We need a folding X8 frame (four arms, two motors on each, one above the other) for survey and film people who carry a small camera. We sell about 2,000 a year through specialist dealers, who also do the repairs. It ships wired, with motors, speed controllers, autopilot and radios. The customer adds propellers, battery and satellite mast; propellers, mast and its deck come to 260 g. Folded, with propellers and mast off, it must go in a 500 x 400 x 200 mm case, and one person should open it in the field in under three minutes without tools. A dealer should be able to swap a bent arm without soldering. The pilot has to see which end is the front.

Fixed points: 0.8 kg of camera, on four M3 screws at 45 x 30 mm under the nose, hanging 110 mm down and clear of the ground. The battery is 14.8 V, 10 Ah, 167 x 65 x 35 mm, 800 g, with an XT90 plug. Propellers are 10 to 11 inch with M5 hubs and want motors that run about 11,800 rpm unloaded. Keep the frame as shipped under 1.8 kg and hover without the camera to about 550 W. It should survive a 3 g landing on all four feet, -10 to 45 °C, and drizzle on the way home. If one motor quits, it should still come down under control with the camera on. Leave places on top to strap extras.

On money: the frame parts, without motors and electronics, should land under $120 a set, with no more than $5,000 of tooling. We have an assembly room, a saw, drill presses and a small CNC mill. Outside we can use moulders, turners, sheet-metal shops, carbon laminators, anodisers, circuit-board makers, print bureaus and the usual fastener catalogues.

## Design

## What the frame has to carry

Flying mass without camera is an estimated 1.5 kg of frame, 0.8 kg of battery and 0.26 kg of customer parts: 2.56 kg. With the camera it is 3.36 kg, or 33 N.

- Flight: I allow 18 N for a motor pair at full thrust. Four pairs give 72 N, 2.2 times the loaded weight.
- Landing: 3.4 kg x 9.81 x 3 / 4 = 25 N a leg, and 0.8 x 9.81 x 3 = 24 N on the camera mount.
- Hover: four 279 mm discs have 0.245 m². Lifting 25 N takes about 25 x √(25 / (2 x 1.225 x 0.245)) = 160 W of air power, so 550 W needs about 30% overall efficiency. Ten-inch propellers need more, so the arms must suit eleven.

## Getting it into the case

| Question | Taken | Rejected, and why |
|---|---|---|
| Arms | swing flat beside the body | fixed: about 530 mm across, case 500; folding down: 231 mm from pivot to mount tip, case 200 |
| Legs | on the arms, folding | fixed: 207 mm standing height, case 200; under the body: base at most 143 mm wide, against about 230 mm on the arms |
| Body | two flat plates | moulded shell: a mould this size would use up the tooling money |
| Plate material | glass-epoxy | carbon and aluminium conduct beside live boards and screen the receiver between the plates |
| Speed controllers | on edge in a row | flat in a row: 8 x 17 = 136 mm, waist about 107 mm |

The body is 328 x 143 mm. Its waist lets the folded front legs in. Front arms fold outside the rear ones, so they open first.

## Arm length: the propeller must miss the leg

The rotor axis is 207 mm from the pivot. An 11-inch tip then passes about 27 mm from the leg at propeller height; at 180 mm it would touch. Front and rear rotors stand 345 mm apart, which leaves 65 mm between tips.

The arm is 19.05 mm square aluminium tube with a 1 mm wall. At the pivot, 18 N x 207 mm = 3.7 N m on a drilled section of 356 mm³ gives 10 MPa, and the tube's own bending lifts the motor 0.2 mm. Wiring sets the lower limit: two columns of 2.3 mm leads must pass one side of a 3 mm vertical bolt. That takes 4.6 mm. This tube leaves 7.0 mm; a 12.7 mm tube leaves 3.9 mm.

The front arms are dyed blue and the rear ones black.

## Hinges and locks

Each arm turns on an M3 screw through both plates. A disc spring under the nut presses with about 300 N, so friction holds the arm while it is being opened. The stub behind the pivot meets a screw head at the flight heading, where the lock holes line up, and a bolt with a thumb nut goes in 26 mm behind the pivot. A 10 N sideways knock at the motor puts 10 x 207 / 26 = 80 N on that bolt.

Each leg has the same spring and a second lock bolt. Its hinge has a lock nut, because finger tightness alone could let a thumb nut work loose there. A spring pin in arc slots ends its 55° swing both ways. If someone forgets the lock bolt, landing pushes the leg onto its down stop with 25 x 20 / 9.5 = 53 N. Folded, all eight lock bolts stow in the bottom plate.

## Two motors on one tube end

Three-eared plates lie above and below the tube, drawn together by three M3 bolts outside it. Spacers as long as the tube is high keep the bolts from crushing it. The upper motor's screws go in from inside the tube, through 6.5 mm holes in the bottom wall. Those holes then take the lower motor's screw heads.

The motors are bought 2216 outrunners: 800 rpm/V x 14.8 V = 11,800 rpm. At that winding they give 0.012 N m/A, so 0.18 N m at 15 A lasting and 0.24 N m at 20 A. In hover each takes 550 / 14.8 / 8 = 4.6 A from the battery. At a third of full thrust the throttle is near 0.6, so the windings carry about 4.6 / 0.6 = 8 A, or 0.09 N m. The drive is direct, on the motor's own bearings.

## Power, wires and air

The XT90 is soldered into one distribution board that feeds eight 30 A controllers. The controllers stand 4.3 mm apart over air slots. The board is lacquered and covered. Upper motor leads enter the tube through a grommet, lower ones through the open tip. All leave at the root in loops long enough for the swing and end in bullet plugs. The compass sits in the tail, about 230 mm from the battery plug.

## How each piece is made

At 2,000 a year, flat routing, sawing and bar turning need little or no tooling.

| Piece | Material | Process and what it asks |
|---|---|---|
| Body, motor and leg plates, board cover | FR4 | drilled and routed at a board maker; flat, rounded inside corners |
| Arms | 6063-T6 tube | sawn, drilled from three sides, mouths brushed, anodised |
| Mount spacers | 6061-T6 | turned and faced to tube height, anodised |
| Propeller adapters | 6061-T6 | turned, screw seats counterbored, anodised |
| Thumb nuts | 6061-T6 | sawn from knurled rod, tapped |
| Distribution board | FR4, heavy copper | etched, soldered, lacquered |
| Motors, controllers, autopilot, radios, screws, posts, springs, pins, nylon tape | various | bought |

## Assembly and repair

Motors get their adapters and the tube mouths their tape, then the mounts close round the tube and the legs go on. The soldered harness is tested on the bench and fitted to the bottom plate. Arms slide in, rear first, and the top plate closes the body with three post screws and four pivot screws. Those seven screws are also the way in to change an arm: unplug six leads and lift it out. The receiver stays on the top plate, so the plate must be laid aside on its cable.

## Check against the brief

- **Case 500 x 400 x 200 mm:** met, about 455 x 350 x 167 mm with lead loops and studs, propellers and mast off and legs folded.
- **Under 1.8 kg:** not shown yet. The first estimate was 1.5 kg, but the pieces and motor leads add up to nearly 1.7 kg, without the clipped pins, branch fuses and rain cover; to be weighed with them.
- **Camera 110 mm deep:** met, 129 mm from mount face to floor. The M3 pattern is 45 x 30 mm.
- **Battery, plug, M5 hubs, 11-inch propellers, 11,800 rpm:** met. The strap slots leave 66 mm for the 65 mm pack, the plug is an XT90 and the studs are 5 mm. Eleven-inch tips miss the legs by 27 mm and each other by 65 mm, and 800 x 14.8 = 11,840 rpm.
- **Hover at 550 W:** to be tested. With a frame of nearly 1.7 kg the rotors lift 27 N, which takes about 180 W of air power, so the overall efficiency must be about 33%, not 30%.
- **One motor out with camera:** to be tested. An even share is 8.2 N an arm, against 9 N from half a pair. Camera and battery alone shift the balance 13 mm forward, which brings a front arm to about 8.9 N. With a frame of nearly 1.7 kg it would pass 9 N, so the two neighbouring arms must take more than their share and the opposite one less; their pairs have the thrust for it. The motor left alone then runs at its 20 A peak, above its lasting 15 A; how long it stands that, against the time to come down, has to be worked out.
- **3 g landing:** to be tested; side knocks on the legs matter more than the 25 N, which a frame of nearly 1.7 kg raises to 26 N.
- **No tools, under three minutes:** tool-free met; time missed. Each stowed thumb nut has to come down 28 mm of M3 thread, 57 turns, which is over 450 turns for the eight. Leaving the nuts near the screw ends would save most of that, but the bolts would rattle. Headed pins with tethered spring clips must replace the eight lock bolts, each with a second clip hole close under its head, or it would rattle in the bottom plate too; their play, tethers, stowage and opening time have to be worked out and tried.
- **Arm swap without soldering, visible front, strap places:** met, by six bullet plugs an arm, blue front arms and six 31.5 x 3 mm slots in the top plate.
- **-10 to 45 °C:** to be tested, controllers first.
- **Drizzle:** missed so far. Board and cover help, but the motors are unsealed and the top plate is open. It needs a rain cover that still lets the controllers cool, which is not designed yet.
- **$120 and $5,000:** not costed; the parts and tooling must be priced before release. Flat parts, stock tube and one motor plate for both levels serve it.

Trade-offs I accept: there is no main fuse, so that power cannot drop out in flight. A shorted controller could then burn, and protection against that is missed: each controller's branch needs its own fuse on the distribution board, rated to carry the 20 A peak; a blown one costs one motor. The fuses' type, room and copper on the board have to be worked out. All motors at their peak draw 8 x 20 = 160 A, which the 90 A plug stands only for seconds, so the autopilot is set to hold the lasting current to 90 A. Leads could chafe on bare tube mouths, even brushed ones, and short there, so nylon tape is folded over the side walls of both mouths of each arm. It is only 0.15 mm thick, because the outer leads run 0.28 mm from the wall; how it wears over many foldings has to be tried. With the tape on, the roots of the front arms pass the distribution board by 1.5 mm. The tail posts sit 4.66 mm from the plate edge, where pressing them in needs 4.5 mm; the 0.16 mm between has to cover drilling and routing errors, so that tolerance must be settled with the board maker. The guide in the box has the compass calibrated with the steel lock bolts in their flight places. Only finger tightness keeps the thumb nuts on those bolts, so the guide asks for a check before each flight. The clipped pins would end that.

The model that follows has no clipped pins, branch fuses or rain cover yet; all three must be made before release.

design.py (build123d, millimetres) builds the pieces and their assembly, and ends with product, the parts list, where each made piece names the folder of its shop programs. Its other words: bodies: what moves as one, the first standing still; joins: how the copies of a body hold; joints: a tree, each at 0 in the pose drawn; flexible: thin and springy; stops: copies that meet at the end of a range; cables: drawn only; order: each copy with the way it comes from, and how far; show: about six seconds of the product at work; yearly: how many are made in a year; spec: the ratings, loads, sizes and flows of such a product; drives: what moves each axis; tools: tool points with their payload; balances: it walks, flies, swims or balances. Part 1 of 2:

FILE: design.py
"""Folding X8 coaxial octocopter frame with its motors and wiring; propellers, battery and satellite mast are not fitted."""
import math

from build123d import *


# ---------------------------------------------------------------- stock and levels
SHEET = 1.6  # black glass-epoxy (G10, FR4) without copper
TUBE = 19.05
TUBE_WALL = 1.0
M3_CLEAR = 3.3
AXIS_Z = 140.0  # centre line of the arms above the floor
DECK_Z = AXIS_Z - TUBE / 2  # upper face of the bottom plate
ROOF_Z = AXIS_Z + TUBE / 2  # lower face of the top plate
SKIN = TUBE / 2 + SHEET  # from a tube's centre line to the far face of a plate that lies on it

# ---------------------------------------------------------------- arms
PIVOT_X = 60.5
FRONT_Y = -70.0
REAR_Y = 74.0
ARM_LENGTH = 254.0
ARM_ROOT = 32.0  # stub behind the pivot
MOTOR_S = 207.0  # pivot to rotor axis
LOCK_S = 26.0  # pivot to the hole of the flight lock bolt
FRONT_FLIGHT, FRONT_STOWED = -30.0, 61.0  # headings of the right arms from +x at which the lock holes line up
REAR_FLIGHT, REAR_SWEPT = 28.0, 43.0
STOP_S, STOP_HEAD = 16.0, 5.5  # a screw head stops the stub at the flight heading, with the lock holes in line
DISC_D, DISC_BORE, DISC_T, DISC_FREE, DISC_SET = 8.0, 3.2, 0.5, 0.7, 0.58  # under each hinge's nut; 300 N at the set height
SHAFT_HOLE = 5.0  # room for the ends of the motor shafts
TOP_HOLE_S, TOP_HOLE_PITCH, TOP_HOLES = 82.0, 16.0, 3
KEY_HOLE = 6.5  # admits the upper motor's screws and takes the lower motor's screw heads
GROMMET_S, GROMMET_HOLE, GROMMET_BORE, GROMMET_D, GROMMET_LIP = 180.0, 11.0, 9.0, 13.5, 0.8
EDGING_T, EDGING_L, EDGING_H = 0.15, 4.0, 15.0  # tape folded over the side walls of both mouths, where the leads pass
# name, side, pivot y, heading as folded, heading in flight
ARMS = [
    ("front right", 1, FRONT_Y, 62.2, FRONT_FLIGHT),
    ("front left", -1, FRONT_Y, 115.0, 180 - FRONT_FLIGHT),
    ("rear right", 1, REAR_Y, 80.5, REAR_FLIGHT),
    ("rear left", -1, REAR_Y, 95.5, 180 - REAR_FLIGHT),
]

# ---------------------------------------------------------------- body plates (right half; x, y, corner radius)
BODY_OUTLINE = [(24.5, -148.5, 8), (33, -143.5, 6), (52.5, -92, 4), (66, -85, 4), (71.5, -56, 5), (58, -32, 8),
                (53.5, 30, 3), (70.5, 58, 3), (63, 91, 8), (47.5, 107, 8), (38.5, 164, 10), (24, 179.5, 10)]
WINDOW_W, WINDOW_L, WINDOW_R, WINDOW_Y, WINDOW_PITCH, WINDOWS = 22.5, 16.5, 3.0, -31.5, 28.7, 6
PORT_W, PORT_L, PORT_R = 18.5, 27.0, 6.0
PORTS = [(13.8, -80.0), (24.6, 139.0)]
PORT_TIE, PORT_TIE_W, PORT_TIE_L = 13.0, 3.0, 4.8  # tie slots on both sides of each port
STRAP_X, STRAP_W, STRAP_L, STRAP_YS = 31.7, 3.0, 31.5, (-23.5, 31.0, 102.5)
AERIAL_SLOT, AERIAL_SLOT_W, AERIAL_SLOT_L = (20.3, -59.3), 12.5, 7.0
TIE_SLOT_W = 2.5
TIE_SLOTS = [(33.4, -129, 6.5, 70), (44.6, -100, 6.5, 70), (48, 18, 7.5, 90), (39.6, 3, 6.5, 0)]  # x, y, length, angle
LOBE_WINDOW = [(38.5, 38.5, 1.3), (53, 38.5, 1.3), (61.5, 52, 2), (57.5, 56, 2)]
CLUSTER_X, CLUSTER_YS, CLUSTER_ACROSS, CLUSTER_ALONG = 45.3, (-34.8, 90.6), 14.0, 19.0
CLUSTER_LARGE, CLUSTER_SMALL = 5.0, 4.0
SIDE_HOLES = [(40.4, -12.6), (40.4, 26.0)]
NOSE_Y, TAIL_Y, END_HOLE_X = -144.2, 175.0, 22.0
CENTRE_HOLE_YS = (-130.3, -105.3)
REAR_HOLE = (42.2, 110.7)
NYLON_SCREW = (30.8, -99.0)  # with the one at the nose, the three points of an accessory mount
HATCH_FRONT, HATCH_WAIST, HATCH_REAR = -13.0, 36.0, [(26, 44, 5), (22, 62, 5)]  # opening of the bottom plate
POSTS, POST_D, POST_SHANK, POST_HOLE = [(0, CENTRE_HOLE_YS[0]), REAR_HOLE, (-REAR_HOLE[0], REAR_HOLE[1])], 5.5, 4.24, 4.2  # tie the plates at nose and tail
PAYLOAD_Y, PAYLOAD_PITCH = -99.0, (45.0, 30.0)  # four M3 threads for a camera mount
BATTERY_SLOT_X, BATTERY_SLOTS = 34.5, [(26.0, 22.0), (115.0, 14.0)]  # y, length: straps of 20 and 12 mm round a 167 x 65 x 35 pack
PAD_W, PAD_T, PAD_X, PAD_YS = 16.0, 3.0, 23.5, (-32.0, *(y for y, length in BATTERY_SLOTS))  # the pack lies on these alone, centred between the first and the last
STOW_PITCH = (11.0, 14.0)  # the lock bolts of the folded frame stand under the rear ports

# ---------------------------------------------------------------- legs (s along the arm from its pivot, z from its centre line, corner radius)
LEG_BOLT = (82.0, 2.5)
LEG_LOCK = (46.0, 2.5)
LEG_SPARE_HOLE = (70.0, 1.0)
LEG_OUTLINE = [(96.5, 10.5, 3), (33, 11, 9), (30, -13, 10), (9, -44, 22), (56, -AXIS_Z, 3), (73.5, -AXIS_Z, 3),
               (38.5, -47, 24), (54, -9, 14), (96.5, -8, 5)]
LEG_SPACERS = [(25.0, -47.0), (44.0, -90.0), (62.0, -132.0)]
LEG_SLOT, LEG_SLOT_W = ((41.5, -17.0), (31.0, -35.0)), 4.0
LEG_FOLD = 55.0
LEG_PIN_D, LEG_PIN_TIGHT, LEG_PIN_R, LEG_PIN_ANGLE = 3.0, 0.04, 9.5, 15.0  # a pin through the tube, in arc slots of the plates, ends the leg's swing both ways
LEG_PIN_FREE, LEG_PIN_L, LEG_PIN_WALL, LEG_PIN_LEAD = 3.5, 22.0, 0.6, 0.5  # ISO 8752 3 x 22 at its largest free diameter
LEG_ARC_W = 3.8  # the arc slots pass the free pin
HEX_AF = 5.5
THUMB_D, THUMB_L, THUMB_RIBS, THUMB_RIB = 9.0, 8.0, 24, 0.25

# ---------------------------------------------------------------- coaxial mount (origin on the rotor axis, x along the arm)
EARS = [(-15.5, 15.0), (-15.5, -15.0), (19.5, 0.0)]
EAR_R, MOUNT_R, MOUNT_BORE = 4.5, 16.0, 8.5
SPACER_D = 8.0
MOTOR_HOLES = [(9.5, 0), (-9.5, 0), (0, 8.0), (0, -8.0)]  # M3 at 19 and 16 mm, the standard face of 22 mm outrunners

# ---------------------------------------------------------------- motor, a bought 2216 outrunner (z from the underside of its base)
CAN_D, CAN_BORE, CAN_Z, CAN_TOP, SEAM = 27.8, 25.8, 5.4, 26.4, 0.25
BASE_FOOT_D, BASE_CONE, BASE_H = 24.0, 4.0, 4.8
BASE_VENT, BASE_VENT_R, BASE_VENT_ANGLES = 4.0, 8.5, (45, 225, 315)
LEAD_ANGLE, LEAD_SLOT_W, LEAD_SLOT_R, LEAD_SLOT_CORNER = 140.0, 7.4, 6.2, 2.2
SLEEVE_W, SLEEVE_H, SLEEVE_Z, SLEEVE_R = 7.1, 2.8, 3.4, 18.0
STATOR_D, STATOR_BORE, STATOR_Z, STATOR_H, SLOTS = 22.0, 10.0, 6.8, 16.0, 12
YOKE_D, TOOTH_W, SHOE_T, SLOT_GAP, COIL_W, END_TURN = 12.4, 1.6, 0.8, 1.4, 3.3, 1.7
MAGNETS, MAGNET_BORE, MAGNET_GAP = 14, 22.5, 1.0
SHAFT_D, SHAFT_BORE, SHAFT_END, SHAFT_PILOT, CLIP_D, CLIP_T = 3.175, 3.2, -2.0, 2.0, 6.3, 0.9
HUB_D, CAP_Z = 4.6, 25.2
CAP_RIM, CAP_TOP, CAP_BLEND = 27.4, 31.2, 1.2
VENTS, VENT_R, VENT_W, VENT_L, VENT_CORNER = 5, 10.3, 3.4, 5.8, 1.6

# ---------------------------------------------------------------- propeller adapter, on the four M2 threads of the motor's cap
ADAPTER_D, ADAPTER_H, ADAPTER_PCD, ADAPTER_SCREWS, ADAPTER_ANGLE = 17.0, 5.2, 12.0, 4, 45.0
SEAT_D, SEAT_DEPTH, M2_CLEAR, PILOT_DEPTH = 4.0, 2.4, 2.2, 3.0
STUD_D, STUD_L, STUD_THREAD, STUD_BLEND = 5.0, 19.0, 14.0, 0.6  # M5 propeller stud
EDGE = 0.3  # lead-in chamfers

# ---------------------------------------------------------------- electrics between the plates
# The speed controllers stand on edge in one row, each by itself over slots in the plate, with air on both broad faces.
ESC_L, ESC_W, ESC_H, ESC_PITCH = 34.0, 6.2, 17.0, 4.0
ESC_Y, ESC_X, ESC_STEP = -5.0, 17.5, 10.5
ESC_XS = [ESC_X + k * ESC_STEP for k in range(4)]  # front upper, front lower, rear upper, rear lower
AIR_SLOT_L, AIR_SLOT_PITCH, TIE_T, TIE_W, TIE_HOLE = 11.0, 20.5, 0.8, 2.5, 3.5
# The board lies low between the front stubs, under a cover; sizes from its own origin.
PDB_AT, PDB_LIFT, COVER_LIFT, COVER_T = (0.0, -56.0), 2.0, 4.0, 0.8
PDB_OUTLINE = [(25, -21, 2), (25, 12, 2), (56, 12, 2), (56, 28, 2)]
PDB_HOLES, PDB_PAD_Y, PAD_PITCH = [(18.0, -16.5), (51.5, 16.5)], 23.0, ESC_STEP / 2
PDB_SOCKET, SOCKET_WAY = (0.0, 24.7), (15.0, 15.0)
BOARD_T, BOARD_HOLE, SPACER_OD, LEAD_HOLE = 1.6, 3.2, 6.0, 1.75
PACK_VOLTS, CLIMB_AMPS = 14.8, 90.0
XT90_Y, XT90_W, XT90_H, XT90_L, XT90_PITCH, XT90_PIN, XT90_HOLE = -8.0, 21.0, 10.4, 21.5, 10.9, 4.5, 4.7  # AMASS XT90
FOAM_W, FOAM_T = 14.0, 2.0
# The autopilot lies between the rear pivots and the tail posts; its outputs and its USB socket face the hatch.
PILOT_AT, PILOT_W, PILOT_L, PILOT_H = (0.0, 86.0), 44.0, 40.0, 12.0
PLUG_W, PLUG_H, PLUG_L, PLUG_IN, PLUG_Z = 2.54, 7.6, 12.0, 6.0, 6.0
SOCKET, SOCKET_Z, PIN_D = (9.0, 2.0, 3.5), 8.0, 0.8
SIDE_SOCKET_YS = (87.0, 97.5)  # right: power, button; left: receiver, buzzer
REAR_SOCKET_XS = (-13.0, 0.0, 13.0)  # radio, satellite mast, compass
USB_X, USB, CARD, CARD_Z = 15.5, (7.5, 5.0, 2.6), (11.5, 4.0, 1.5), 3.0
RECEIVER_AT, RECEIVER_W, RECEIVER_L, RECEIVER_H = (-1.0, -100.0), 18.0, 28.0, 6.0
RADIO_AT, RADIO_W, RADIO_L, RADIO_H = (0.0, 133.0), 30.0, 14.0, 6.0
COMPASS_AT, COMPASS_W, COMPASS_L, COMPASS_H = (0.0, 170.0), 18.0, 12.0, 4.0  # 230 mm from the battery plug
BUTTON_AT, BUTTON_D, BUTTON_L, BUTTON_HOLE, BUTTON_NUT_AF, BUTTON_NUT_H = (42.0, 92.0), 8.0, 11.0, 8.2, 10.0, 2.0  # between a pivot and a post, which back the plate
BUZZER_AT, BUZZER_D, BUZZER_H = (-40.0, 92.0), 12.0, 7.0
LEAD_D, SIGNAL_D = 2.3, 1.2

ON_Z = (Align.CENTER, Align.CENTER, Align.MIN)


def both(*points):
    """Each point and its mirror image across the body's centre line."""
    return [(side * x, y) for x, y in points for side in (1, -1)]


def polar(r, angle, origin=(0, 0)):
    return (origin[0] + r * math.cos(math.radians(angle)), origin[1] + r * math.sin(math.radians(angle)))


def rounded(corners):
    """A polygon through (x, y, radius) with every corner rounded."""
    with BuildSketch() as shape:
        with BuildLine():
            Polyline([c[:2] for c in corners], close=True)
        make_face()
        for x, y, radius in corners:
            fillet(shape.vertices().sort_by_distance((x, y, 0))[0], radius)
    face = shape.sketch.face()
    return face if face.normal_at().Z > 0 else -face


def whole(half):
    return half + [(-x, y, r) for x, y, r in reversed(half)]


def corners(centre, pitch):
    return [(centre[0] + u * pitch[0] / 2, centre[1] + v * pitch[1] / 2) for u in (1, -1) for v in (1, -1)]


def on_board(x, y):
    return (PDB_AT[0] + x, PDB_AT[1] + y)


def section(points):
    """Half section of a turned piece, (radius, z)."""
    with BuildSketch(Plane.XZ) as shape:
        with BuildLine():
            Polyline(points, close=True)
        make_face()
    return shape.sketch


# ================================================================ body
def body_sketch():
    """What both plates share: the outline, the arms' holes and the nose."""
    locks = [polar(-LOCK_S, a, (PIVOT_X, FRONT_Y)) for a in (FRONT_FLIGHT, FRONT_STOWED)]
    locks += [polar(-LOCK_S, a, (PIVOT_X, REAR_Y)) for a in (REAR_FLIGHT, REAR_SWEPT)]
    with BuildSketch() as shape:
        add(rounded(whole(BODY_OUTLINE)))
        with Locations(*both((PIVOT_X, FRONT_Y), (PIVOT_X, REAR_Y), *locks, (END_HOLE_X, NOSE_Y), (END_HOLE_X, TAIL_Y), NYLON_SCREW), (0, NOSE_Y)):
            Circle(M3_CLEAR / 2, mode=Mode.SUBTRACT)
        for x, y, length, angle in TIE_SLOTS[:2]:
            for side in (1, -1):
                with Locations((side * x, y)):
                    SlotOverall(length, TIE_SLOT_W, rotation=side * angle, mode=Mode.SUBTRACT)
    return shape.sketch


def make_top_plate():
    with BuildPart() as plate:
        with BuildSketch():
            add(body_sketch())
            with Locations(*[(0, WINDOW_Y + k * WINDOW_PITCH) for k in range(WINDOWS)]):
                RectangleRounded(WINDOW_W, WINDOW_L, WINDOW_R, mode=Mode.SUBTRACT)
            with Locations(*both(*PORTS)):
                RectangleRounded(PORT_W, PORT_L, PORT_R, mode=Mode.SUBTRACT)
            (front_x, front_y), (rear_x, rear_y) = PORTS
            with Locations((0, front_y), *both((2 * front_x, front_y), (rear_x - PORT_TIE, rear_y), (rear_x + PORT_TIE, rear_y))):
                SlotOverall(PORT_TIE_L, PORT_TIE_W, rotation=90, mode=Mode.SUBTRACT)
            with Locations(*both(*[(STRAP_X, y) for y in STRAP_YS])):
                SlotOverall(STRAP_L, STRAP_W, rotation=90, mode=Mode.SUBTRACT)
            with Locations(*both(AERIAL_SLOT)):
                RectangleRounded(AERIAL_SLOT_W, AERIAL_SLOT_L, WINDOW_R, mode=Mode.SUBTRACT)
            for side in (1, -1):
                add(rounded([(side * x, y, r) for x, y, r in LOBE_WINDOW]), mode=Mode.SUBTRACT)
                for x, y, length, angle in TIE_SLOTS[2:]:
                    with Locations((side * x, y)):
                        SlotOverall(length, TIE_SLOT_W, rotation=angle, mode=Mode.SUBTRACT)
            with Locations(*both(*[(CLUSTER_X, y) for y in CLUSTER_YS])):
                with GridLocations(CLUSTER_ACROSS, 0, 2, 1):
                    Circle(CLUSTER_LARGE / 2, mode=Mode.SUBTRACT)
                with GridLocations(0, CLUSTER_ALONG, 1, 2):
                    Circle(CLUSTER_SMALL / 2, mode=Mode.SUBTRACT)
            with Locations(*both(*SIDE_HOLES)):
                Circle(CLUSTER_SMALL / 2, mode=Mode.SUBTRACT)
            with Locations((0, CENTRE_HOLE_YS[1])):
                Circle(M3_CLEAR / 2, mode=Mode.SUBTRACT)
            with Locations(*POSTS):
                Circle(POST_HOLE / 2, mode=Mode.SUBTRACT)
        extrude(amount=SHEET)
    return plate.part


STOPS = [polar((TUBE + STOP_HEAD) / 2, heading + 90, polar(-STOP_S, heading, (PIVOT_X, y))) for y, heading in ((FRONT_Y, FRONT_FLIGHT), (REAR_Y, REAR_FLIGHT))]
BOARD_SCREWS = [on_board(*hole) for hole in both(*PDB_HOLES)]
PAYLOAD_NUTS = corners((0, PAYLOAD_Y), PAYLOAD_PITCH)
STOWED = [hole for port in both(PORTS[1]) for hole in corners(port, STOW_PITCH)]


def make_bottom_plate():
    waist = ESC_X - ESC_W / 2
    with BuildPart() as plate:
        with BuildSketch():
            add(body_sketch())
            add(rounded(whole([(waist, HATCH_FRONT, 3), (waist, HATCH_WAIST, 4), *HATCH_REAR])), mode=Mode.SUBTRACT)
            for y, length in BATTERY_SLOTS:
                with Locations(*both((BATTERY_SLOT_X, y))):
                    SlotOverall(length, STRAP_W, rotation=90, mode=Mode.SUBTRACT)
            # between the speed controllers: a hole that holds their ties, and an air slot on each side of it
            with Locations(*both(*[(x + ESC_STEP / 2, ESC_Y) for x in ESC_XS[:-1]])):
                RectangleRounded(ESC_STEP - ESC_W, TIE_HOLE, 0.5, mode=Mode.SUBTRACT)
                with GridLocations(0, AIR_SLOT_PITCH, 1, 2):
                    SlotOverall(AIR_SLOT_L, ESC_STEP - ESC_W, rotation=90, mode=Mode.SUBTRACT)
            with Locations(*both((ESC_XS[-1] + ESC_W / 2 + TIE_T * 0.75, ESC_Y))):
                RectangleRounded(TIE_T * 1.5, TIE_HOLE, 0.5, mode=Mode.SUBTRACT)
            with Locations(*BOARD_SCREWS, *both(*STOPS), *POSTS, *STOWED):
                Circle(M3_CLEAR / 2, mode=Mode.SUBTRACT)
            with Locations(*PAYLOAD_NUTS):
                Circle(POST_HOLE / 2, mode=Mode.SUBTRACT)
            with Locations(on_board(0, XT90_Y)):
                RectangleRounded(XT90_W + 1.2, XT90_H + 1.2, 1, mode=Mode.SUBTRACT)
            with Locations(BUTTON_AT):
                Circle(BUTTON_HOLE / 2, mode=Mode.SUBTRACT)
        extrude(amount=SHEET)
    return plate.part


# ================================================================ arm, mount and leg
ARM_TOP = [TOP_HOLE_S + k * TOP_HOLE_PITCH for k in range(TOP_HOLES)]
ARM_MOTOR = [MOTOR_S + x for x, y in MOTOR_HOLES[:2]]
LEG_PIN = polar(LEG_PIN_R, LEG_PIN_ANGLE, LEG_BOLT)


def make_arm():
    """x runs from the pivot to the tip."""
    with BuildPart() as arm:
        with BuildSketch(Plane.YZ.offset(-ARM_ROOT)):
            Rectangle(TUBE, TUBE)
            Rectangle(TUBE - 2 * TUBE_WALL, TUBE - 2 * TUBE_WALL, mode=Mode.SUBTRACT)
        extrude(amount=ARM_LENGTH)
        with BuildSketch():  # top wall
            with Locations(*[(s, 0) for s in ARM_TOP + ARM_MOTOR]):
                Circle(M3_CLEAR / 2)
        extrude(amount=TUBE, mode=Mode.SUBTRACT)
        with BuildSketch():  # bottom wall
            with Locations(*[(s, 0) for s in ARM_MOTOR]):
                Circle(KEY_HOLE / 2)
        extrude(amount=-TUBE, mode=Mode.SUBTRACT)
        with BuildSketch():  # both walls: the lock bolt, the pivot and room for the ends of the motor shafts
            with Locations((-LOCK_S, 0), (0, 0)):
                Circle(M3_CLEAR / 2)
            with Locations((MOTOR_S, 0)):
                Circle(SHAFT_HOLE / 2)
        extrude(amount=TUBE, both=True, mode=Mode.SUBTRACT)
        with BuildSketch(Plane.XZ):  # the leg's cross bolts and stop pin
            with Locations(LEG_LOCK, LEG_BOLT):
                Circle(M3_CLEAR / 2)
            with Locations(LEG_PIN):
                Circle(LEG_PIN_D / 2)
        extrude(amount=TUBE, both=True, mode=Mode.SUBTRACT)
        with BuildSketch(Plane.XZ):  # the upper motor's leads
            with Locations((GROMMET_S, 0)):
                Circle(GROMMET_HOLE / 2)
        extrude(amount=-TUBE, mode=Mode.SUBTRACT)
    return arm.part


def make_motor_plate():
    (x, y), _, tip = EARS
    flank = MOUNT_R + 0.5
    with BuildPart() as plate:
        with BuildSketch():
            add(rounded([(x - EAR_R, -y - EAR_R, EAR_R), (6, -flank, MOUNT_R), (tip[0] + EAR_R, -2.5, EAR_R), (tip[0] + EAR_R, 2.5, EAR_R),
                         (6, flank, MOUNT_R), (x - EAR_R, y + EAR_R, EAR_R)]))
            with Locations(*EARS, *MOTOR_HOLES):
                Circle(M3_CLEAR / 2, mode=Mode.SUBTRACT)
            Circle(MOUNT_BORE / 2, mode=Mode.SUBTRACT)
        extrude(amount=SHEET)
    return plate.part


def make_mount_spacer():
    with BuildPart() as spacer:
        Cylinder(SPACER_D / 2, TUBE, align=ON_Z)
        chamfer(spacer.edges().filter_by(GeomType.CIRCLE), EDGE)
        Hole(M3_CLEAR / 2)
    return spacer.part


def make_leg_plate():
    play = math.degrees((LEG_ARC_W - LEG_PIN_FREE) / 2 / LEG_PIN_R)  # the slot's ends touch the pin at 0 and at LEG_FOLD
    with BuildPart() as plate:
        with BuildSketch():
            add(rounded(LEG_OUTLINE))
            with Locations(LEG_BOLT, LEG_LOCK, LEG_SPARE_HOLE, *LEG_SPACERS):
                Circle(M3_CLEAR / 2, mode=Mode.SUBTRACT)
            a, b = (Vector(p) for p in LEG_SLOT)
            SlotCenterPoint((a + b) / 2, a, LEG_SLOT_W, mode=Mode.SUBTRACT)
            with BuildLine(mode=Mode.PRIVATE):
                swing = CenterArc(LEG_BOLT, LEG_PIN_R, LEG_PIN_ANGLE - play, 2 * play - LEG_FOLD)
            SlotArc(swing, LEG_ARC_W, mode=Mode.SUBTRACT)
        extrude(amount=SHEET)
    return plate.part


THUMB_SECTION = [polar(THUMB_D / 2 - THUMB_RIB * (k % 2), 180 * k / THUMB_RIBS) for k in range(2 * THUMB_RIBS)]


def make_thumb_nut():
    with BuildPart() as nut:
        with BuildSketch():
            Polygon(*THUMB_SECTION, align=None)
            Circle(3 / 2, mode=Mode.SUBTRACT)  # M3
        extrude(amount=THUMB_L)
        core, rim = THUMB_D / 2 - 0.5, THUMB_D / 2 + 0.5
        revolve(section([(0, 0), (core, 0), (rim, 1), (rim, THUMB_L - 1), (core, THUMB_L), (0, THUMB_L)]), Axis.Z, mode=Mode.INTERSECT)
    return nut.part


# ================================================================ motor
ADAPTER_HOLES = [polar(ADAPTER_PCD / 2, ADAPTER_ANGLE + 360 * k / ADAPTER_SCREWS) for k in range(ADAPTER_SCREWS)]
STATOR_TOP = STATOR_Z + STATOR_H


def make_stator():
    """The motor's fixed part: base, bearing tube and lamination stack."""
    bore, tube = SHAFT_BORE / 2, STATOR_BORE / 2
    with BuildPart() as stator:
        revolve(section([(bore, 0), (BASE_FOOT_D / 2, 0), (CAN_D / 2, BASE_CONE), (CAN_D / 2, BASE_H), (tube, BASE_H), (tube, STATOR_TOP), (bore, STATOR_TOP)]), Axis.Z)
        with BuildSketch():
            with Locations(*MOTOR_HOLES):
                Circle(3 / 2)  # M3
            with Locations(*[polar(BASE_VENT_R, a) for a in BASE_VENT_ANGLES]):
                Circle(BASE_VENT / 2)
            with Locations(polar(LEAD_SLOT_R + CAN_D / 4, LEAD_ANGLE)):  # the leads' way out
                RectangleRounded(CAN_D / 2, LEAD_SLOT_W, LEAD_SLOT_CORNER, rotation=LEAD_ANGLE)
        extrude(amount=BASE_H, mode=Mode.SUBTRACT)
        with BuildSketch(Plane.XY.offset(STATOR_Z)):
            Circle(STATOR_D / 2)
            Circle(STATOR_D / 2 - SHOE_T, mode=Mode.SUBTRACT)
            with PolarLocations(STATOR_D / 2, SLOTS, start_angle=180 / SLOTS):
                Rectangle(3 * SHOE_T, SLOT_GAP, mode=Mode.SUBTRACT)
            with PolarLocations((STATOR_BORE + STATOR_D) / 4, SLOTS):
                Rectangle((STATOR_D - STATOR_BORE) / 2 - SHOE_T, TOOTH_W)
            Circle(YOKE_D / 2)
            Circle(bore, mode=Mode.SUBTRACT)
        extrude(amount=STATOR_H)
    return stator.part


def make_rotor():
    """The motor's turning part: shaft with its clip, vented cap, can and magnets."""
    r, shaft, hub, top = CAN_D / 2, SHAFT_D / 2, HUB_D / 2, CAP_TOP + SHAFT_PILOT
    with BuildPart() as rotor:
        revolve(section([(0, SHAFT_END), (shaft, SHAFT_END), (shaft, -CLIP_T), (CLIP_D / 2, -CLIP_T), (CLIP_D / 2, 0), (shaft, 0), (shaft, STATOR_TOP), (hub, STATOR_TOP),
                         (hub, CAP_Z), (CAN_BORE / 2, CAP_Z), (CAN_BORE / 2, CAN_Z), (r - SEAM, CAN_Z), (r, CAN_Z + SEAM), (r, CAN_TOP - SEAM), (r - SEAM, CAN_TOP),
                         (r, CAN_TOP + SEAM), (r, CAP_RIM), (ADAPTER_D / 2, CAP_TOP), (shaft, CAP_TOP), (shaft, top - EDGE), (shaft - EDGE, top), (0, top)]), Axis.Z)
        fillet(rotor.edges().filter_by(GeomType.CIRCLE).filter_by_position(Axis.Z, CAP_RIM - SEAM, CAP_RIM + SEAM), CAP_BLEND)
        with BuildSketch(Plane.XY.offset(CAP_Z)):
            with PolarLocations(VENT_R, VENTS, ADAPTER_ANGLE):
                RectangleRounded(VENT_W, VENT_L, VENT_CORNER)
            with Locations(*ADAPTER_HOLES):
                Circle(2 / 2)  # M2
        extrude(amount=CAP_TOP - CAP_Z, mode=Mode.SUBTRACT)
        with BuildSketch(Plane.XY.offset(STATOR_Z)):
            Circle((CAN_BORE + CAN_D) / 4)
            Circle(MAGNET_BORE / 2, mode=Mode.SUBTRACT)
            with PolarLocations((CAN_BORE + MAGNET_BORE) / 4, MAGNETS):
                Rectangle(CAN_BORE - MAGNET_BORE, MAGNET_GAP, mode=Mode.SUBTRACT)
        extrude(amount=STATOR_H)
    return rotor.part


def make_prop_adapter():
    r, stud, pilot, top = ADAPTER_D / 2, STUD_D / 2, SHAFT_BORE / 2, ADAPTER_H + STUD_L
    with BuildPart() as adapter:
        revolve(section([(0, PILOT_DEPTH), (pilot, PILOT_DEPTH), (pilot, EDGE), (pilot + EDGE, 0), (r - EDGE, 0), (r, EDGE), (r, ADAPTER_H - EDGE),
                         (r - EDGE, ADAPTER_H), (stud, ADAPTER_H), (stud, top - 2 * EDGE), (stud - 2 * EDGE, top), (0, top)]), Axis.Z)
        fillet(adapter.edges().filter_by(GeomType.CIRCLE).filter_by_position(Axis.Z, ADAPTER_H - EDGE / 2, ADAPTER_H + EDGE).sort_by(SortBy.RADIUS)[0], STUD_BLEND)
        with Locations(*[(x, y, ADAPTER_H) for x, y in ADAPTER_HOLES]):
            CounterBoreHole(M2_CLEAR / 2, SEAT_D / 2, SEAT_DEPTH)
    return adapter.part


def make_winding():
    """Twelve coils and the ring of their interconnections."""
    inner, outer = YOKE_D / 2 + 0.2, STATOR_D / 2 - SHOE_T - 0.2
    with BuildPart(mode=Mode.PRIVATE) as coil:
        with BuildSketch(Plane.YZ.offset(inner)):
            with Locations((0, STATOR_Z + STATOR_H / 2)):
                Rectangle(COIL_W, STATOR_H + 2 * END_TURN)
                Rectangle(TOOTH_W, STATOR_H, mode=Mode.SUBTRACT)
        extrude(amount=outer - inner)
    with BuildPart() as winding:
        with PolarLocations(0, SLOTS):
            add(coil.part)
        with BuildSketch(Plane.XY.offset(STATOR_Z - END_TURN)):
            Circle(inner + 1.5)
            Circle(inner - 0.3, mode=Mode.SUBTRACT)
        extrude(amount=END_TURN / 2)
    return winding.part


def make_lead_sleeve():
    start = LEAD_SLOT_R + 2
    with BuildPart() as sleeve:
        with BuildSketch(Plane(origin=(*polar(start, LEAD_ANGLE), SLEEVE_Z), x_dir=(*polar(1, LEAD_ANGLE + 90), 0), z_dir=(*polar(1, LEAD_ANGLE), 0))):
            RectangleRounded(SLEEVE_W, SLEEVE_H, 1.2)
        extrude(amount=SLEEVE_R - start)
    return sleeve.part


# ================================================================ standard parts
def ring(bore, outside, height):
    with BuildPart() as part:
        Cylinder(outside / 2, height, align=ON_Z)
        Hole(bore / 2)
    return part.part


def shank(d, length):
    return [(0, -length), (0.38 * d, -length), (d / 2, 0.12 * d - length), (d / 2, 0)]


def make_pan_screw(length):
    """ISO 7045 M3."""
    with BuildPart() as screw:
        with BuildSketch(Plane.XZ):
            with BuildLine():
                Polyline((1.6, 2.4), (0, 2.4), *shank(3, length), (2.8, 0), (2.8, 1.1))
                RadiusArc((2.8, 1.1), (1.6, 2.4), -1.4)
            make_face()
        revolve(axis=Axis.Z)
        with BuildSketch(Plane.XY.offset(2.4)):
            Rectangle(2.9, 0.7)
            Rectangle(0.7, 2.9)
        extrude(amount=-1.4, mode=Mode.SUBTRACT)
    return screw.part


def make_button_screw(length):
    """ISO 7380 M3."""
    with BuildPart() as screw:
        revolve(section([*shank(3, length), (2.85, 0), (2.85, 0.3), (2.3, 1.05), (1.3, 1.65), (0, 1.65)]), Axis.Z)
        with BuildSketch(Plane.XY.offset(1.65)):
            RegularPolygon(1.0, 6, major_radius=False)
        extrude(amount=-1.0, mode=Mode.SUBTRACT)
    return screw.part


def make_cap_screw(d, length, head, key):
    """ISO 4762."""
    with BuildPart() as screw:
        revolve(section([*shank(d, length), (head / 2, 0), (head / 2, d - 0.2), (head / 2 - 0.2, d), (0, d)]), Axis.Z)
        with BuildSketch(Plane.XY.offset(d)):
            RegularPolygon(key / 2, 6, major_radius=False)
        extrude(amount=-d / 2, mode=Mode.SUBTRACT)
    return screw.part


def make_hexagon(height, collar=0.0, flats=HEX_AF, thread=3):
    """A nut or threaded spacer; the collar holds a lock nut's insert."""
    with BuildPart() as nut:
        with BuildSketch():
            RegularPolygon(flats / 2, 6, major_radius=False)
        extrude(amount=height)
        if collar:
            revolve(section([(0, height), (2.6, height), (2.6, height + collar - 0.4), (2.2, height + collar), (0, height + collar)]), Axis.Z)
        Hole(thread / 2)
    return nut.part


def make_disc_spring():
    """At its set height; the rim lies on z = 0."""
    cone = DISC_SET - DISC_T
    with BuildPart() as disc:
        revolve(section([(DISC_D / 2, 0), (DISC_D / 2, DISC_T), (DISC_BORE / 2, DISC_SET), (DISC_BORE / 2, cone)]), Axis.Z)
    return disc.part


def make_spring_pin():
    """ISO 8752 as fitted: squeezed by the tube's walls; its ends spring open, and lie flush with the leg plates."""
    tight, free, end = (LEG_PIN_D + LEG_PIN_TIGHT) / 2, LEG_PIN_FREE / 2, LEG_PIN_L / 2
    half = [(tight, TUBE / 2), (free, TUBE / 2 + LEG_PIN_LEAD), (free, end - LEG_PIN_LEAD), (LEG_PIN_D / 2 - EDGE / 2, end), (tight - LEG_PIN_WALL, end)]
    with BuildPart() as pin:
        revolve(section(half + [(r, -z) for r, z in reversed(half)]), Axis.Z)
        Box(LEG_PIN_FREE, 0.2, LEG_PIN_L, align=(Align.MIN, Align.CENTER, Align.CENTER), mode=Mode.SUBTRACT)
    return pin.part


def make_broaching_nut(height):
    """Tapped through, its knurled shank below z = 0; a tall one is a standoff."""
    with BuildPart() as nut:
        Cylinder(POST_D / 2, height, align=ON_Z)
        with BuildSketch():
            Circle(POST_SHANK / 2)
        extrude(amount=0.1 - SHEET)
        Hole(3 / 2)  # M3
    return nut.part


def make_grommet():
    bore, neck, lip, top = GROMMET_BORE / 2, GROMMET_HOLE / 2, GROMMET_D / 2, TUBE_WALL + GROMMET_LIP
    with BuildPart() as grommet:
        revolve(section([(bore, -GROMMET_LIP), (lip, -GROMMET_LIP), (lip, 0), (neck, 0), (neck, TUBE_WALL), (lip, TUBE_WALL), (lip, top), (bore, top)]), Axis.Z)
    return grommet.part


def make_edging():
    """Tape folded over the end of a tube's side wall; the wall ends at x = 0."""
    with BuildPart() as edging:
        with Locations((EDGING_T, 0, 0)):
            Box(EDGING_L + EDGING_T, TUBE_WALL + 2 * EDGING_T, EDGING_H, align=(Align.MAX, Align.CENTER, Align.CENTER))
        Box(EDGING_L, TUBE_WALL, EDGING_H, align=(Align.MAX, Align.CENTER, Align.CENTER), mode=Mode.SUBTRACT)
    return edging.part


# ================================================================ electrics
def block(width, length, height, radius):
    with BuildPart() as part:
        with BuildSketch():
            RectangleRounded(width, length, radius)
        extrude(amount=height)
    return part.part


def board_sketch():
    with BuildSketch() as shape:
        add(rounded(whole(PDB_OUTLINE)))
        with Locations(*both(*PDB_HOLES)):
            Circle(BOARD_HOLE / 2, mode=Mode.SUBTRACT)
    return shape.sketch


PDB_PADS = [(x + pole * PAD_PITCH / 2, PDB_PAD_Y) for x in ESC_XS for pole in (-1, 1)]  # minus, plus, minus, ...


def make_distribution_board():
    with BuildPart() as board:
        with BuildSketch():
            add(board_sketch())
            with Locations(*both((XT90_PITCH / 2, XT90_Y))):
                Circle(XT90_HOLE / 2, mode=Mode.SUBTRACT)
            with Locations(*both(*PDB_PADS)):
                Circle(LEAD_HOLE / 2, mode=Mode.SUBTRACT)
        extrude(amount=BOARD_T)
    return board.part


def make_board_cover():
    """Keeps rain, dropped bolts and the moving motor leads off the live board; notched at the autopilot's socket."""
    with BuildPart() as cover:
        with BuildSketch():
            add(board_sketch())
            with Locations((PDB_SOCKET[0], PDB_OUTLINE[-1][1])):
                RectangleRounded(*SOCKET_WAY, 2, mode=Mode.SUBTRACT)
        extrude(amount=COVER_T)
    return cover.part


def make_speed_controller():
    """A sleeved board on edge; three bullet sockets at its +y end, supply and signal leads at the other."""
    with BuildPart() as esc:
        with BuildSketch(Plane.XZ):
            with Locations((0, ESC_H / 2)):
                RectangleRounded(ESC_W, ESC_H, 1.5)
        extrude(amount=ESC_L / 2 - 2, both=True)
        with BuildSketch(Plane.XZ):
            with Locations((0, ESC_H / 2)):
                with GridLocations(0, ESC_PITCH, 1, 3):
                    Circle(1.8)
        extrude(amount=-ESC_L / 2)
        with BuildSketch(Plane.XZ):
            with Locations((0, ESC_H / 2)):
                RectangleRounded(ESC_W - 1, ESC_H - 2, 1.5)
        extrude(amount=ESC_L / 2)
    return esc.part


def make_cable_tie():
    """Round a speed controller and the strip of plate under it; its head lies at the +x side."""
    with BuildPart() as tie:
        with BuildSketch(Plane.XZ):
            with Locations((0, (ESC_H - SHEET) / 2)):
                RectangleRounded(ESC_W + 2 * TIE_T, ESC_H + SHEET + 2 * TIE_T, TIE_T)
                Rectangle(ESC_W, ESC_H + SHEET, mode=Mode.SUBTRACT)
        extrude(amount=TIE_W / 2, both=True)
        with Locations((ESC_W / 2 + TIE_T, 0, ESC_H / 2)):
            Box(2.2, 4.5, 4.5, align=(Align.MIN, Align.CENTER, Align.CENTER))
    return tie.part


def make_autopilot():
    """The output rail and the USB socket face -y; the card comes out at +y, under the last window."""
    front, side, rear = -PILOT_L / 2, (PILOT_W - SOCKET[1]) / 2, (PILOT_L - SOCKET[1]) / 2
    with BuildPart() as case:
        with BuildSketch():
            RectangleRounded(PILOT_W, PILOT_L, 2)
        extrude(amount=PILOT_H)
        chamfer(case.edges().group_by(Axis.Z)[-1], 0.6)
        with Locations((0, front, PLUG_Z)):
            Box(8 * PLUG_W + 0.2, 2 * PLUG_IN, PLUG_H + 0.2, mode=Mode.SUBTRACT)
        with BuildSketch(Plane.XZ.offset(-front - PLUG_IN)):
            with Locations((0, PLUG_Z)):
                with GridLocations(PLUG_W, PLUG_W, 8, 3):
                    Circle(PIN_D / 2)
        extrude(amount=PLUG_IN - 0.5)
        with Locations(*[(x, y - PILOT_AT[1], SOCKET_Z) for x, y in both(*[(side, y) for y in SIDE_SOCKET_YS])]):
            Box(*SOCKET, rotation=(0, 0, 90), mode=Mode.SUBTRACT)
        with Locations(*[(x, rear, SOCKET_Z) for x in REAR_SOCKET_XS]):
            Box(*SOCKET, mode=Mode.SUBTRACT)
        with Locations((USB_X, front + USB[1] / 2, CARD_Z)):
            Box(*USB, mode=Mode.SUBTRACT)
        with Locations((0, (PILOT_L - CARD[1]) / 2, CARD_Z)):
            Box(*CARD, mode=Mode.SUBTRACT)
    return case.part


def make_signal_plug():
    with BuildPart() as plug:
        Box(PLUG_W - 0.04, PLUG_L, PLUG_H)
        with BuildSketch(Plane.XZ):
            with GridLocations(0, PLUG_W, 1, 3):
                Circle(PIN_D / 2)
        extrude(amount=-PLUG_L / 2, mode=Mode.SUBTRACT)
    return plug.part


def make_safety_button():
    """Its M8 x 0.75 barrel passes through the plate; z = 0 is the plate's outer face."""
    r = BUTTON_D / 2
    with BuildPart() as button:
        revolve(section([(0, -3.5), (2.8, -3.5), (2.8, -1.5), (r + 1, -1.5), (r + 1, 0), (r, 0), (r, BUTTON_L), (0, BUTTON_L)]), Axis.Z)
    return button.part


def make_buzzer():
    with BuildPart() as buzzer:
        Cylinder(BUZZER_D / 2, BUZZER_H, align=ON_Z)
        with Locations((0, 0, BUZZER_H)):
            Hole(1.0, 1.5)
    return buzzer.part


def make_battery_plug():
    """XT90, male, for boards: z = 0 is the board's underside, and the keyed shroud opens toward -z."""
    w, h, cut = XT90_W / 2, XT90_H / 2, 3.0
    key = [(w, h), (cut - w, h), (-w, h - cut), (-w, cut - h), (cut - w, -h), (w, -h)]  # the square side is plus
    with BuildPart() as plug:
        with BuildSketch(Plane.XY.offset(-XT90_L)) as face:
            Polygon(*key, align=None)
        extrude(amount=XT90_L)
        with BuildSketch(Plane.XY.offset(-XT90_L)):
            offset(face.sketch_local, -0.9, kind=Kind.INTERSECTION)
            with GridLocations(XT90_PITCH, 0, 2, 1):
                Circle(XT90_PIN / 2, mode=Mode.SUBTRACT)
        extrude(amount=XT90_L / 2, mode=Mode.SUBTRACT)
        with BuildSketch():
            with GridLocations(XT90_PITCH, 0, 2, 1):
                Circle(XT90_PIN / 2)
        extrude(amount=2 * BOARD_T)
    return plug.part


# ================================================================ places
ARM_AT = [Location((side * PIVOT_X, y, AXIS_Z), (0, 0, heading)) for name, side, y, heading, flight in ARMS]
UPPER, LOWER = Pos(MOTOR_S, 0, SKIN), Pos(MOTOR_S, 0, -SKIN) * Rot(0, 180, 0)
MOTOR_AT = [arm * level for arm in ARM_AT for level in (UPPER, LOWER)]  # upper, lower, upper, ...
BELL_TURN = [0, 0, 7, 0, -7, 0, -7, 0]
BELL_AT = [at * Rot(0, 0, turn) for at, turn in zip(MOTOR_AT, BELL_TURN)]
MOUNT_AT = [arm * Pos(MOTOR_S, 0, z) for arm in ARM_AT for z in (TUBE / 2, -SKIN)]
FLIP = Rot(180, 0, 0)
TO_LEFT, TO_RIGHT = Rot(-90, 0, 0), Rot(90, 0, 0)  # turn +z to the left or right of an arm
NUT_SIDE = [1, -1, -1, 1]  # the leg hinges' nuts: inward on the front arms, outward on the rear ones
ESC_OF = [(ARMS[m // 2][1], ESC_XS[k]) for m, k in enumerate((0, 1, 0, 1, 2, 3, 2, 3))]  # side and place in the row, in the order of the motors
ESC_AT = [Pos(side * x, ESC_Y, DECK_Z) for side, x in ESC_OF]
UNDER_Z, COVER_Z = DECK_Z - SHEET, DECK_Z + PDB_LIFT + BOARD_T + COVER_LIFT
NYLON_AT = [Pos(x, y, ROOF_Z) for x, y in [*both(NYLON_SCREW), (0, NOSE_Y)]] + [Pos(0, NOSE_Y, UNDER_Z)]
FOAM_AT = [Pos(x, y, DECK_Z) for x, y in corners(PILOT_AT, (PILOT_W - FOAM_W, PILOT_L - FOAM_W))]
PILOT_FACE = PILOT_AT[1] - PILOT_L / 2
PLUG_XS = [k * PLUG_W for k in (0.5, 1.5, -0.5, -1.5, 2.5, 3.5, -2.5, -3.5)]  # in the order of the motors


def beside_arm(point, side):
    """On the outer face of the leg plate on that side of an arm (+1 is its left), +z pointing away."""
    return Pos(point[0], side * SKIN, point[1]) * (TO_LEFT if side > 0 else TO_RIGHT)


ARM_NUT_AT = [at * Pos(0, 0, -SKIN) * FLIP for at in ARM_AT]
LEG_NUT_AT = [at * beside_arm(LEG_BOLT, side) for at, side in zip(ARM_AT, NUT_SIDE)]
MOUTH_WALLS = [Pos(s, n * (TUBE - TUBE_WALL) / 2, 0) * Rot(0, 0, turn) for s, turn in ((-ARM_ROOT, 180), (ARM_LENGTH - ARM_ROOT, 0)) for n in (1, -1)]  # root, root, tip, tip

if __name__ == "__main__":
    arm, motor_plate, mount_spacer, leg_plate, thumb_nut = make_arm(), make_motor_plate(), make_mount_spacer(), make_leg_plate(), make_thumb_nut()
    stator, winding, sleeve, rotor, adapter = make_stator(), make_winding(), make_lead_sleeve(), make_rotor(), make_prop_adapter()
    screw_6, screw_30 = make_pan_screw(6), make_pan_screw(30)
    button_4, button_6, button_16, button_25 = (make_button_screw(length) for length in (4, 6, 16, 25))
    adapter_screw, stop_screw = make_cap_screw(2, 6, 3.8, 1.5), make_cap_screw(3, 6, STOP_HEAD, 2.5)
    disc, spring_pin, grommet, post, payload_nut = make_disc_spring(), make_spring_pin(), make_grommet(), make_broaching_nut(TUBE), make_broaching_nut(1.5)
    nut, thin_nut, lock_nut, leg_spacer = make_hexagon(2.4), make_hexagon(1.5), make_hexagon(2.4, 1.6), make_hexagon(TUBE)
    esc, tie, signal_plug = make_speed_controller(), make_cable_tie(), make_signal_plug()
    foam, battery_pad, edging = block(FOAM_W, FOAM_W, FOAM_T, 1), block(PAD_W, PAD_W, PAD_T, 2), make_edging()
    board_spacer, cover_spacer = ring(BOARD_HOLE, SPACER_OD, PDB_LIFT), ring(BOARD_HOLE, SPACER_OD, COVER_LIFT)
    assembly = Compound(children=[
        Location((0, 0, UNDER_Z)) * make_bottom_plate(),  # Bottom plate-1
        Location((0, 0, ROOF_Z)) * make_top_plate(),  # Top plate-1
        *[at * arm for at in ARM_AT[:2]],  # Blue arm
        *[at * arm for at in ARM_AT[2:]],  # Black arm
        *[at * Pos(0, 0, SKIN) * screw_30 for at in ARM_AT],  # Pivot screw
        *[at * disc for at in ARM_NUT_AT + LEG_NUT_AT],  # Disc spring
        *[at * Pos(0, 0, DISC_SET) * lock_nut for at in ARM_NUT_AT],  # Pivot lock nut
        *[Pos(x, y, DECK_Z) * stop_screw for x, y in both(*STOPS)],  # Stop screw
        *[Pos(x, y, UNDER_Z) * FLIP * lock_nut for x, y in both(*STOPS)],  # Stop lock nut
        *[Pos(x, y, DECK_Z) * screw_30 for x, y in STOWED],  # Lock bolt
        *[Pos(x, y, ROOF_Z) * FLIP * post for x, y in POSTS],  # Body post
        *[Pos(x, y, UNDER_Z) * FLIP * button_6 for x, y in POSTS],  # Post screw, thread lock
        *[Pos(x, y, DECK_Z) * payload_nut for x, y in PAYLOAD_NUTS],  # Payload nut
        *[Pos(x, y, UNDER_Z - PAD_T) * battery_pad for x, y in both(*[(PAD_X, y) for y in PAD_YS])],  # Battery pad
        *[at * Pos(GROMMET_S, TUBE / 2 - TUBE_WALL, 0) * TO_LEFT * grommet for at in ARM_AT],  # Grommet
        *[at * wall * edging for at in ARM_AT for wall in MOUTH_WALLS],  # Mouth edging
        *[at * motor_plate for at in MOUNT_AT],  # Motor plate
        *[at * Pos(MOTOR_S + x, y, -TUBE / 2) * mount_spacer for at in ARM_AT for x, y in EARS],  # Mount spacer
        *[at * Pos(MOTOR_S + x, y, SKIN) * button_25 for at in ARM_AT for x, y in EARS],  # Mount bolt, thread lock
        *[at * Pos(MOTOR_S + x, y, -SKIN) * FLIP * nut for at in ARM_AT for x, y in EARS],  # Mount nut
        *[at * Pos(0, n, 0) * TO_RIGHT * leg_plate for at in ARM_AT for n in (SKIN, -TUBE / 2)],  # Leg plate
        *[at * Pos(s, TUBE / 2, z) * TO_RIGHT * leg_spacer for at in ARM_AT for s, z in LEG_SPACERS],  # Leg spacer
        *[at * beside_arm(p, side) * screw_6 for at in ARM_AT for side in (1, -1) for p in LEG_SPACERS],  # Leg screw, thread lock
        *[at * beside_arm(LEG_BOLT, -side) * screw_30 for at, side in zip(ARM_AT, NUT_SIDE)],  # Leg bolt
        *[at * Pos(LEG_PIN[0], 0, LEG_PIN[1]) * TO_LEFT * spring_pin for at in ARM_AT],  # Leg stop pin
        *[at * Pos(0, 0, DISC_SET) * lock_nut for at in LEG_NUT_AT],  # Leg lock nut
        *[Pos(x, y, UNDER_Z) * FLIP * thumb_nut for x, y in STOWED],  # Thumb nut
        *[at * stator for at in MOTOR_AT],  # Motor stator
        *[at * winding for at in MOTOR_AT],  # Motor winding
        *[at * sleeve for at in MOTOR_AT],  # Motor lead sleeve
        *[at * rotor for at in BELL_AT],  # Motor rotor
        *[at * Pos(0, 0, CAP_TOP) * adapter for at in BELL_AT],  # Prop adapter
        *[at * Pos(x, y, CAP_TOP + ADAPTER_H - SEAT_DEPTH) * adapter_screw for at in BELL_AT for x, y in ADAPTER_HOLES],  # Adapter screw, thread lock
        *[at * Pos(x, y, -SHEET - (0 if m % 2 else TUBE_WALL)) * FLIP * button_6 for m, at in enumerate(MOTOR_AT) for x, y in MOTOR_HOLES[:2]],  # Motor screw, thread lock
        *[at * Pos(0, 0, SHEET) * button_4 for at in NYLON_AT],  # Nylon screw
        *[at * FLIP * thin_nut for at in NYLON_AT],  # Nylon nut
        Location((*PDB_AT, DECK_Z + PDB_LIFT)) * make_distribution_board(),  # Distribution board-1
        Location((*on_board(0, XT90_Y), DECK_Z + PDB_LIFT)) * make_battery_plug(),  # Battery plug-1
        Location((*PDB_AT, COVER_Z)) * make_board_cover(),  # Board cover-1
        *[Pos(x, y, DECK_Z) * board_spacer for x, y in BOARD_SCREWS],  # Board spacer
        *[Pos(x, y, COVER_Z - COVER_LIFT) * cover_spacer for x, y in BOARD_SCREWS],  # Cover spacer
        *[Pos(x, y, COVER_Z + COVER_T) * button_16 for x, y in BOARD_SCREWS],  # Board screw
        *[Pos(x, y, UNDER_Z) * FLIP * lock_nut for x, y in BOARD_SCREWS],  # Board lock nut
        *[at * esc for at in ESC_AT],  # Speed controller
        *[at * Rot(0, 0, 90 + 90 * side) * tie for at, (side, x) in zip(ESC_AT, ESC_OF)],  # Cable tie
        *[at * foam for at in FOAM_AT],  # Foam pad
        Location((*PILOT_AT, DECK_Z + FOAM_T)) * make_autopilot(),  # Autopilot-1
        *[Pos(x, PILOT_FACE + PLUG_IN - PLUG_L / 2, DECK_Z + FOAM_T + PLUG_Z) * signal_plug for x in PLUG_XS],  # Signal plug
        Location((*RECEIVER_AT, ROOF_Z - RECEIVER_H)) * block(RECEIVER_W, RECEIVER_L, RECEIVER_H, 3),  # Receiver-1

        Location((*RADIO_AT, DECK_Z)) * block(RADIO_W, RADIO_L, RADIO_H, 2),  # Telemetry radio-1
        Location((*COMPASS_AT, DECK_Z)) * block(COMPASS_W, COMPASS_L, COMPASS_H, 2),  # Compass-1
        Location((*BUTTON_AT, UNDER_Z)) * make_safety_button(),  # Safety button-1
        Location((*BUTTON_AT, DECK_Z), (0, 0, 30)) * make_hexagon(BUTTON_NUT_H, flats=BUTTON_NUT_AF, thread=BUTTON_D),  # Button nut-1
        Location((*BUZZER_AT, DECK_Z)) * make_buzzer(),  # Buzzer-1
    ])


# ================================================================ copies, joints and order
def xyz(at, *point):
    return [round(v, 3) for v in (at * Pos(*point)).position]


def way(at, *direction):
    return [round(v, 5) for v in (at * Pos(*direction)).position - at.position]


def of(piece, index, each=1):
    """The copies of a piece that belong to one arm or motor."""
    return [f"{piece}-{index * each + k + 1}" for k in range(each)]


def put(copies, at=Location(), direction=(0, 0, 1), travel=30):
    return {"put": copies, "from": way(at, *direction), "travel": travel}


UP, DOWN, LEFT, RIGHT = (0, 0, 1), (0, 0, -1), (0, 1, 0), (0, -1, 0)
ARM_COPIES = ["Blue arm-1", "Blue arm-2", "Black arm-1", "Black arm-2"]
ROTORS = [f"{name} {level} rotor" for name, *_ in ARMS for level in ("upper", "lower")]
bodies, joints, stops, joins, drives, order = {"frame": ["Bottom plate-1"]}, [], [], [], [], []

DISCS, THUMB_NUTS = of("Disc spring", 0, 8), of("Thumb nut", 0, 8)

for i, ((name, side, y, heading, flight), at, tube) in enumerate(zip(ARMS, ARM_AT, ARM_COPIES)):
    arm_body, leg_body, plates, (pin,) = f"{name} arm", f"{name} leg", of("Leg plate", i, 2), of("Leg stop pin", i)
    swing, nut_side = round(abs(flight - heading), 1), (0, NUT_SIDE[i], 0)
    bodies[arm_body] = [tube, pin, *of("Grommet", i), *of("Mouth edging", i, 4), *of("Motor plate", i, 2), *of("Mount spacer", i, 3), *of("Mount bolt, thread lock", i, 3),
                        *of("Mount nut", i, 3), *of("Leg bolt", i), DISCS[4 + i], *of("Leg lock nut", i)]
    bodies[leg_body] = [*plates, *of("Leg spacer", i, 3), *of("Leg screw, thread lock", i, 6)]
    # Each hinge's nut presses the plates on the tube through a disc spring: about 1.3 N m of friction, which is taken up as it wears.
    # For flight, each arm and leg is swung to its stop and takes one of the eight lock bolts; an arm's goes in from below, its thumb nut on top.
    # An arm's range starts where it lies folded, although it can go a little further back
    joints += [
        {"name": f"{name} fold", "type": "hinge", "on": "frame", "moves": arm_body, "at": xyz(at, 0, 0, 0), "axis": [0, 0, -side],
         "range": [0, swing], "holds_by": ["Top plate-1", tube], **({"after": {f"{ARMS[i - 2][0]} fold": 90}} if y == REAR_Y else {})},
        {"name": f"{name} leg fold", "type": "hinge", "on": arm_body, "moves": leg_body, "at": xyz(at, LEG_BOLT[0], 0, LEG_BOLT[1]), "axis": way(at, *RIGHT),
         "range": [0, LEG_FOLD], "holds_by": [plates[0], tube], "lifted": True},
    ]
    stops.append({"joint": f"{name} fold", "at": swing, "between": [tube, *of("Stop screw", i)]})
    stops += [{"joint": f"{name} leg fold", "at": end, "between": [plates[0], pin]} for end in (0, LEG_FOLD)]
    joins.append([pin, tube, "press"])
    edges = of("Mouth edging", i, 4)
    joins += [[copy, tube, "glue"] for copy in edges]
    for m in (2 * i, 2 * i + 1):
        motor, rotor_body = MOTOR_AT[m], ROTORS[m]
        fixed, bell = [copy for piece in ("Motor stator", "Motor winding", "Motor lead sleeve") for copy in of(piece, m)], of("Motor rotor", m)
        screws = of("Adapter screw, thread lock", m, ADAPTER_SCREWS)
        bodies[arm_body] += [*fixed, *of("Motor screw, thread lock", m, 2)]
        bodies[rotor_body] = [*bell, *of("Prop adapter", m), *screws]
        # Seen from above, the two rotors of an arm turn against each other, and so do those of neighbouring arms.
        sense = (1, -1, -1, 1)[i] * (-1) ** m
        joints.append({"name": rotor_body, "type": "hinge", "on": arm_body, "moves": rotor_body, "at": xyz(motor, 0, 0, STATOR_Z), "axis": [0, 0, sense]})
        # 800 rpm/V: 0.012 N m/A, 15 A lasting, 20 A at most, 11,800 rpm at 14.8 V
        drives.append({"joint": rotor_body, "by": [fixed[0], *bell], "rated": 0.18, "peak": 0.24, "speed": 11800 * 6, "brake": False})
        order.append({"group": f"motor {m + 1}", "steps": [{"put": fixed + bell}, put(of("Prop adapter", m), motor, UP, 10), put(screws, motor, UP, 30)]})
    upper_plate, lower_plate = of("Motor plate", i, 2)
    spacers, leg_screws = of("Mount spacer", i, 3), of("Leg screw, thread lock", i, 6)
    order += [
        {"group": f"lower mount {i + 1}", "steps": [{"put": [f"@motor {2 * i + 2}"]}, put([lower_plate]), put(of("Motor screw, thread lock", 2 * i + 1, 2))]},
        {"group": f"leg {i + 1}", "steps": [
            {"put": plates[:1]}, put(of("Leg spacer", i, 3), at, RIGHT), put(leg_screws[:3], at, LEFT), put(plates[1:], at, RIGHT), put(leg_screws[3:], at, RIGHT)]},
        {"group": f"arm {i + 1}", "steps": [
            {"put": [tube]}, put(of("Grommet", i), at, LEFT, 10), put(edges[:2], at, (-1, 0, 0), 10), put(edges[2:], at, (1, 0, 0), 10),
            put([upper_plate]), put([f"@motor {2 * i + 1}"]),
            put(of("Motor screw, thread lock", 2 * i, 2), at, DOWN), put([f"@lower mount {i + 1}"], at, DOWN),
            put(spacers[:1], at, LEFT), put(spacers[1:2], at, RIGHT), put(spacers[2:], at, (1, 0, 0)),
            put(of("Mount bolt, thread lock", i, 3), at, UP, 80), put(of("Mount nut", i, 3), at, DOWN, 60),
            put([f"@leg {i + 1}"], at, DOWN, 40), put([pin], at, nut_side), put(of("Leg bolt", i), at, (0, -NUT_SIDE[i], 0), 35),
            put([DISCS[4 + i]], at, nut_side, 12), put(of("Leg lock nut", i), at, nut_side, 12)]},
    ]

NYLON_NUTS, ESCS, TIES, FOAMS, PLUGS = of("Nylon nut", 0, 4), of("Speed controller", 0, 8), of("Cable tie", 0, 8), of("Foam pad", 0, 4), of("Signal plug", 0, 8)
BODY_POSTS, CAMERA_NUTS, BATTERY_PADS = of("Body post", 0, 3), of("Payload nut", 0, 4), of("Battery pad", 0, 6)
joins += [[tie_copy, esc_copy, "tie"] for tie_copy, esc_copy in zip(TIES, ESCS)] + [["Battery plug-1", "Distribution board-1", "solder"]]
joins += [[copy, "Top plate-1", "press"] for copy in BODY_POSTS] + [[copy, "Bottom plate-1", "press"] for copy in CAMERA_NUTS]
joins += [[plug, "Autopilot-1", "press"] for plug in PLUGS]  # their sockets grip the pins by spring force and pull off by hand
# Pads, radios, compass and buzzer stick by double-sided tape, and peel off to be changed
joins += [[copy, "Bottom plate-1", "glue"] for copy in [*FOAMS, *BATTERY_PADS, "Telemetry radio-1", "Compass-1", "Buzzer-1"]]
joins += [[pad, "Autopilot-1", "glue"] for pad in FOAMS] + [["Receiver-1", "Top plate-1", "glue"]]
order += [
    {"group": "lid", "steps": [{"put": ["Top plate-1"]}, put(BODY_POSTS, direction=DOWN), put(of("Nylon screw", 0, 3)), put(NYLON_NUTS[:3], direction=DOWN),
                               put(["Receiver-1"], direction=DOWN)]},
    {"group": "pilot", "steps": [{"put": ["Autopilot-1"]}, *[put([plug], direction=RIGHT, travel=15) for plug in PLUGS]]},
    # The plug and the speed controllers' leads are soldered to the preheated board on the bench; this harness is tested and lacquered, and goes in as one.
    {"group": "harness", "steps": [{"put": ["Distribution board-1"]}, put(["Battery plug-1"], direction=DOWN), put(ESCS)]},
    {"put": ["Bottom plate-1"]}, put(CAMERA_NUTS), put(["Nylon screw-4"]), put(NYLON_NUTS[3:], direction=DOWN),
    put(of("Stop screw", 0, 4)), put(of("Stop lock nut", 0, 4), direction=DOWN),
    put(of("Board spacer", 0, 4)), put(["@harness"], travel=40), put(of("Cover spacer", 0, 4)), put(["Board cover-1"]),
    put(of("Board screw", 0, 4)), put(of("Board lock nut", 0, 4), direction=DOWN), {"put": TIES, "in_place": "tied"},
    put(["Safety button-1"], direction=DOWN), put(["Button nut-1"]), put(BATTERY_PADS, direction=DOWN),
    put(FOAMS), put(["@pilot"]), put(["Telemetry radio-1", "Compass-1", "Buzzer-1"]),
    *[put([f"@arm {i + 1}"], ARM_AT[i], (1, 0, 0), 110) for i in (2, 3, 0, 1)],
    put(["@lid"], travel=80), put(of("Post screw, thread lock", 0, 3), direction=DOWN),
    put(of("Pivot screw", 0, 4), travel=40), put(DISCS[:4], direction=DOWN), put(of("Pivot lock nut", 0, 4), direction=DOWN),
    put(of("Lock bolt", 0, 8), travel=60), put(THUMB_NUTS, direction=DOWN),
]
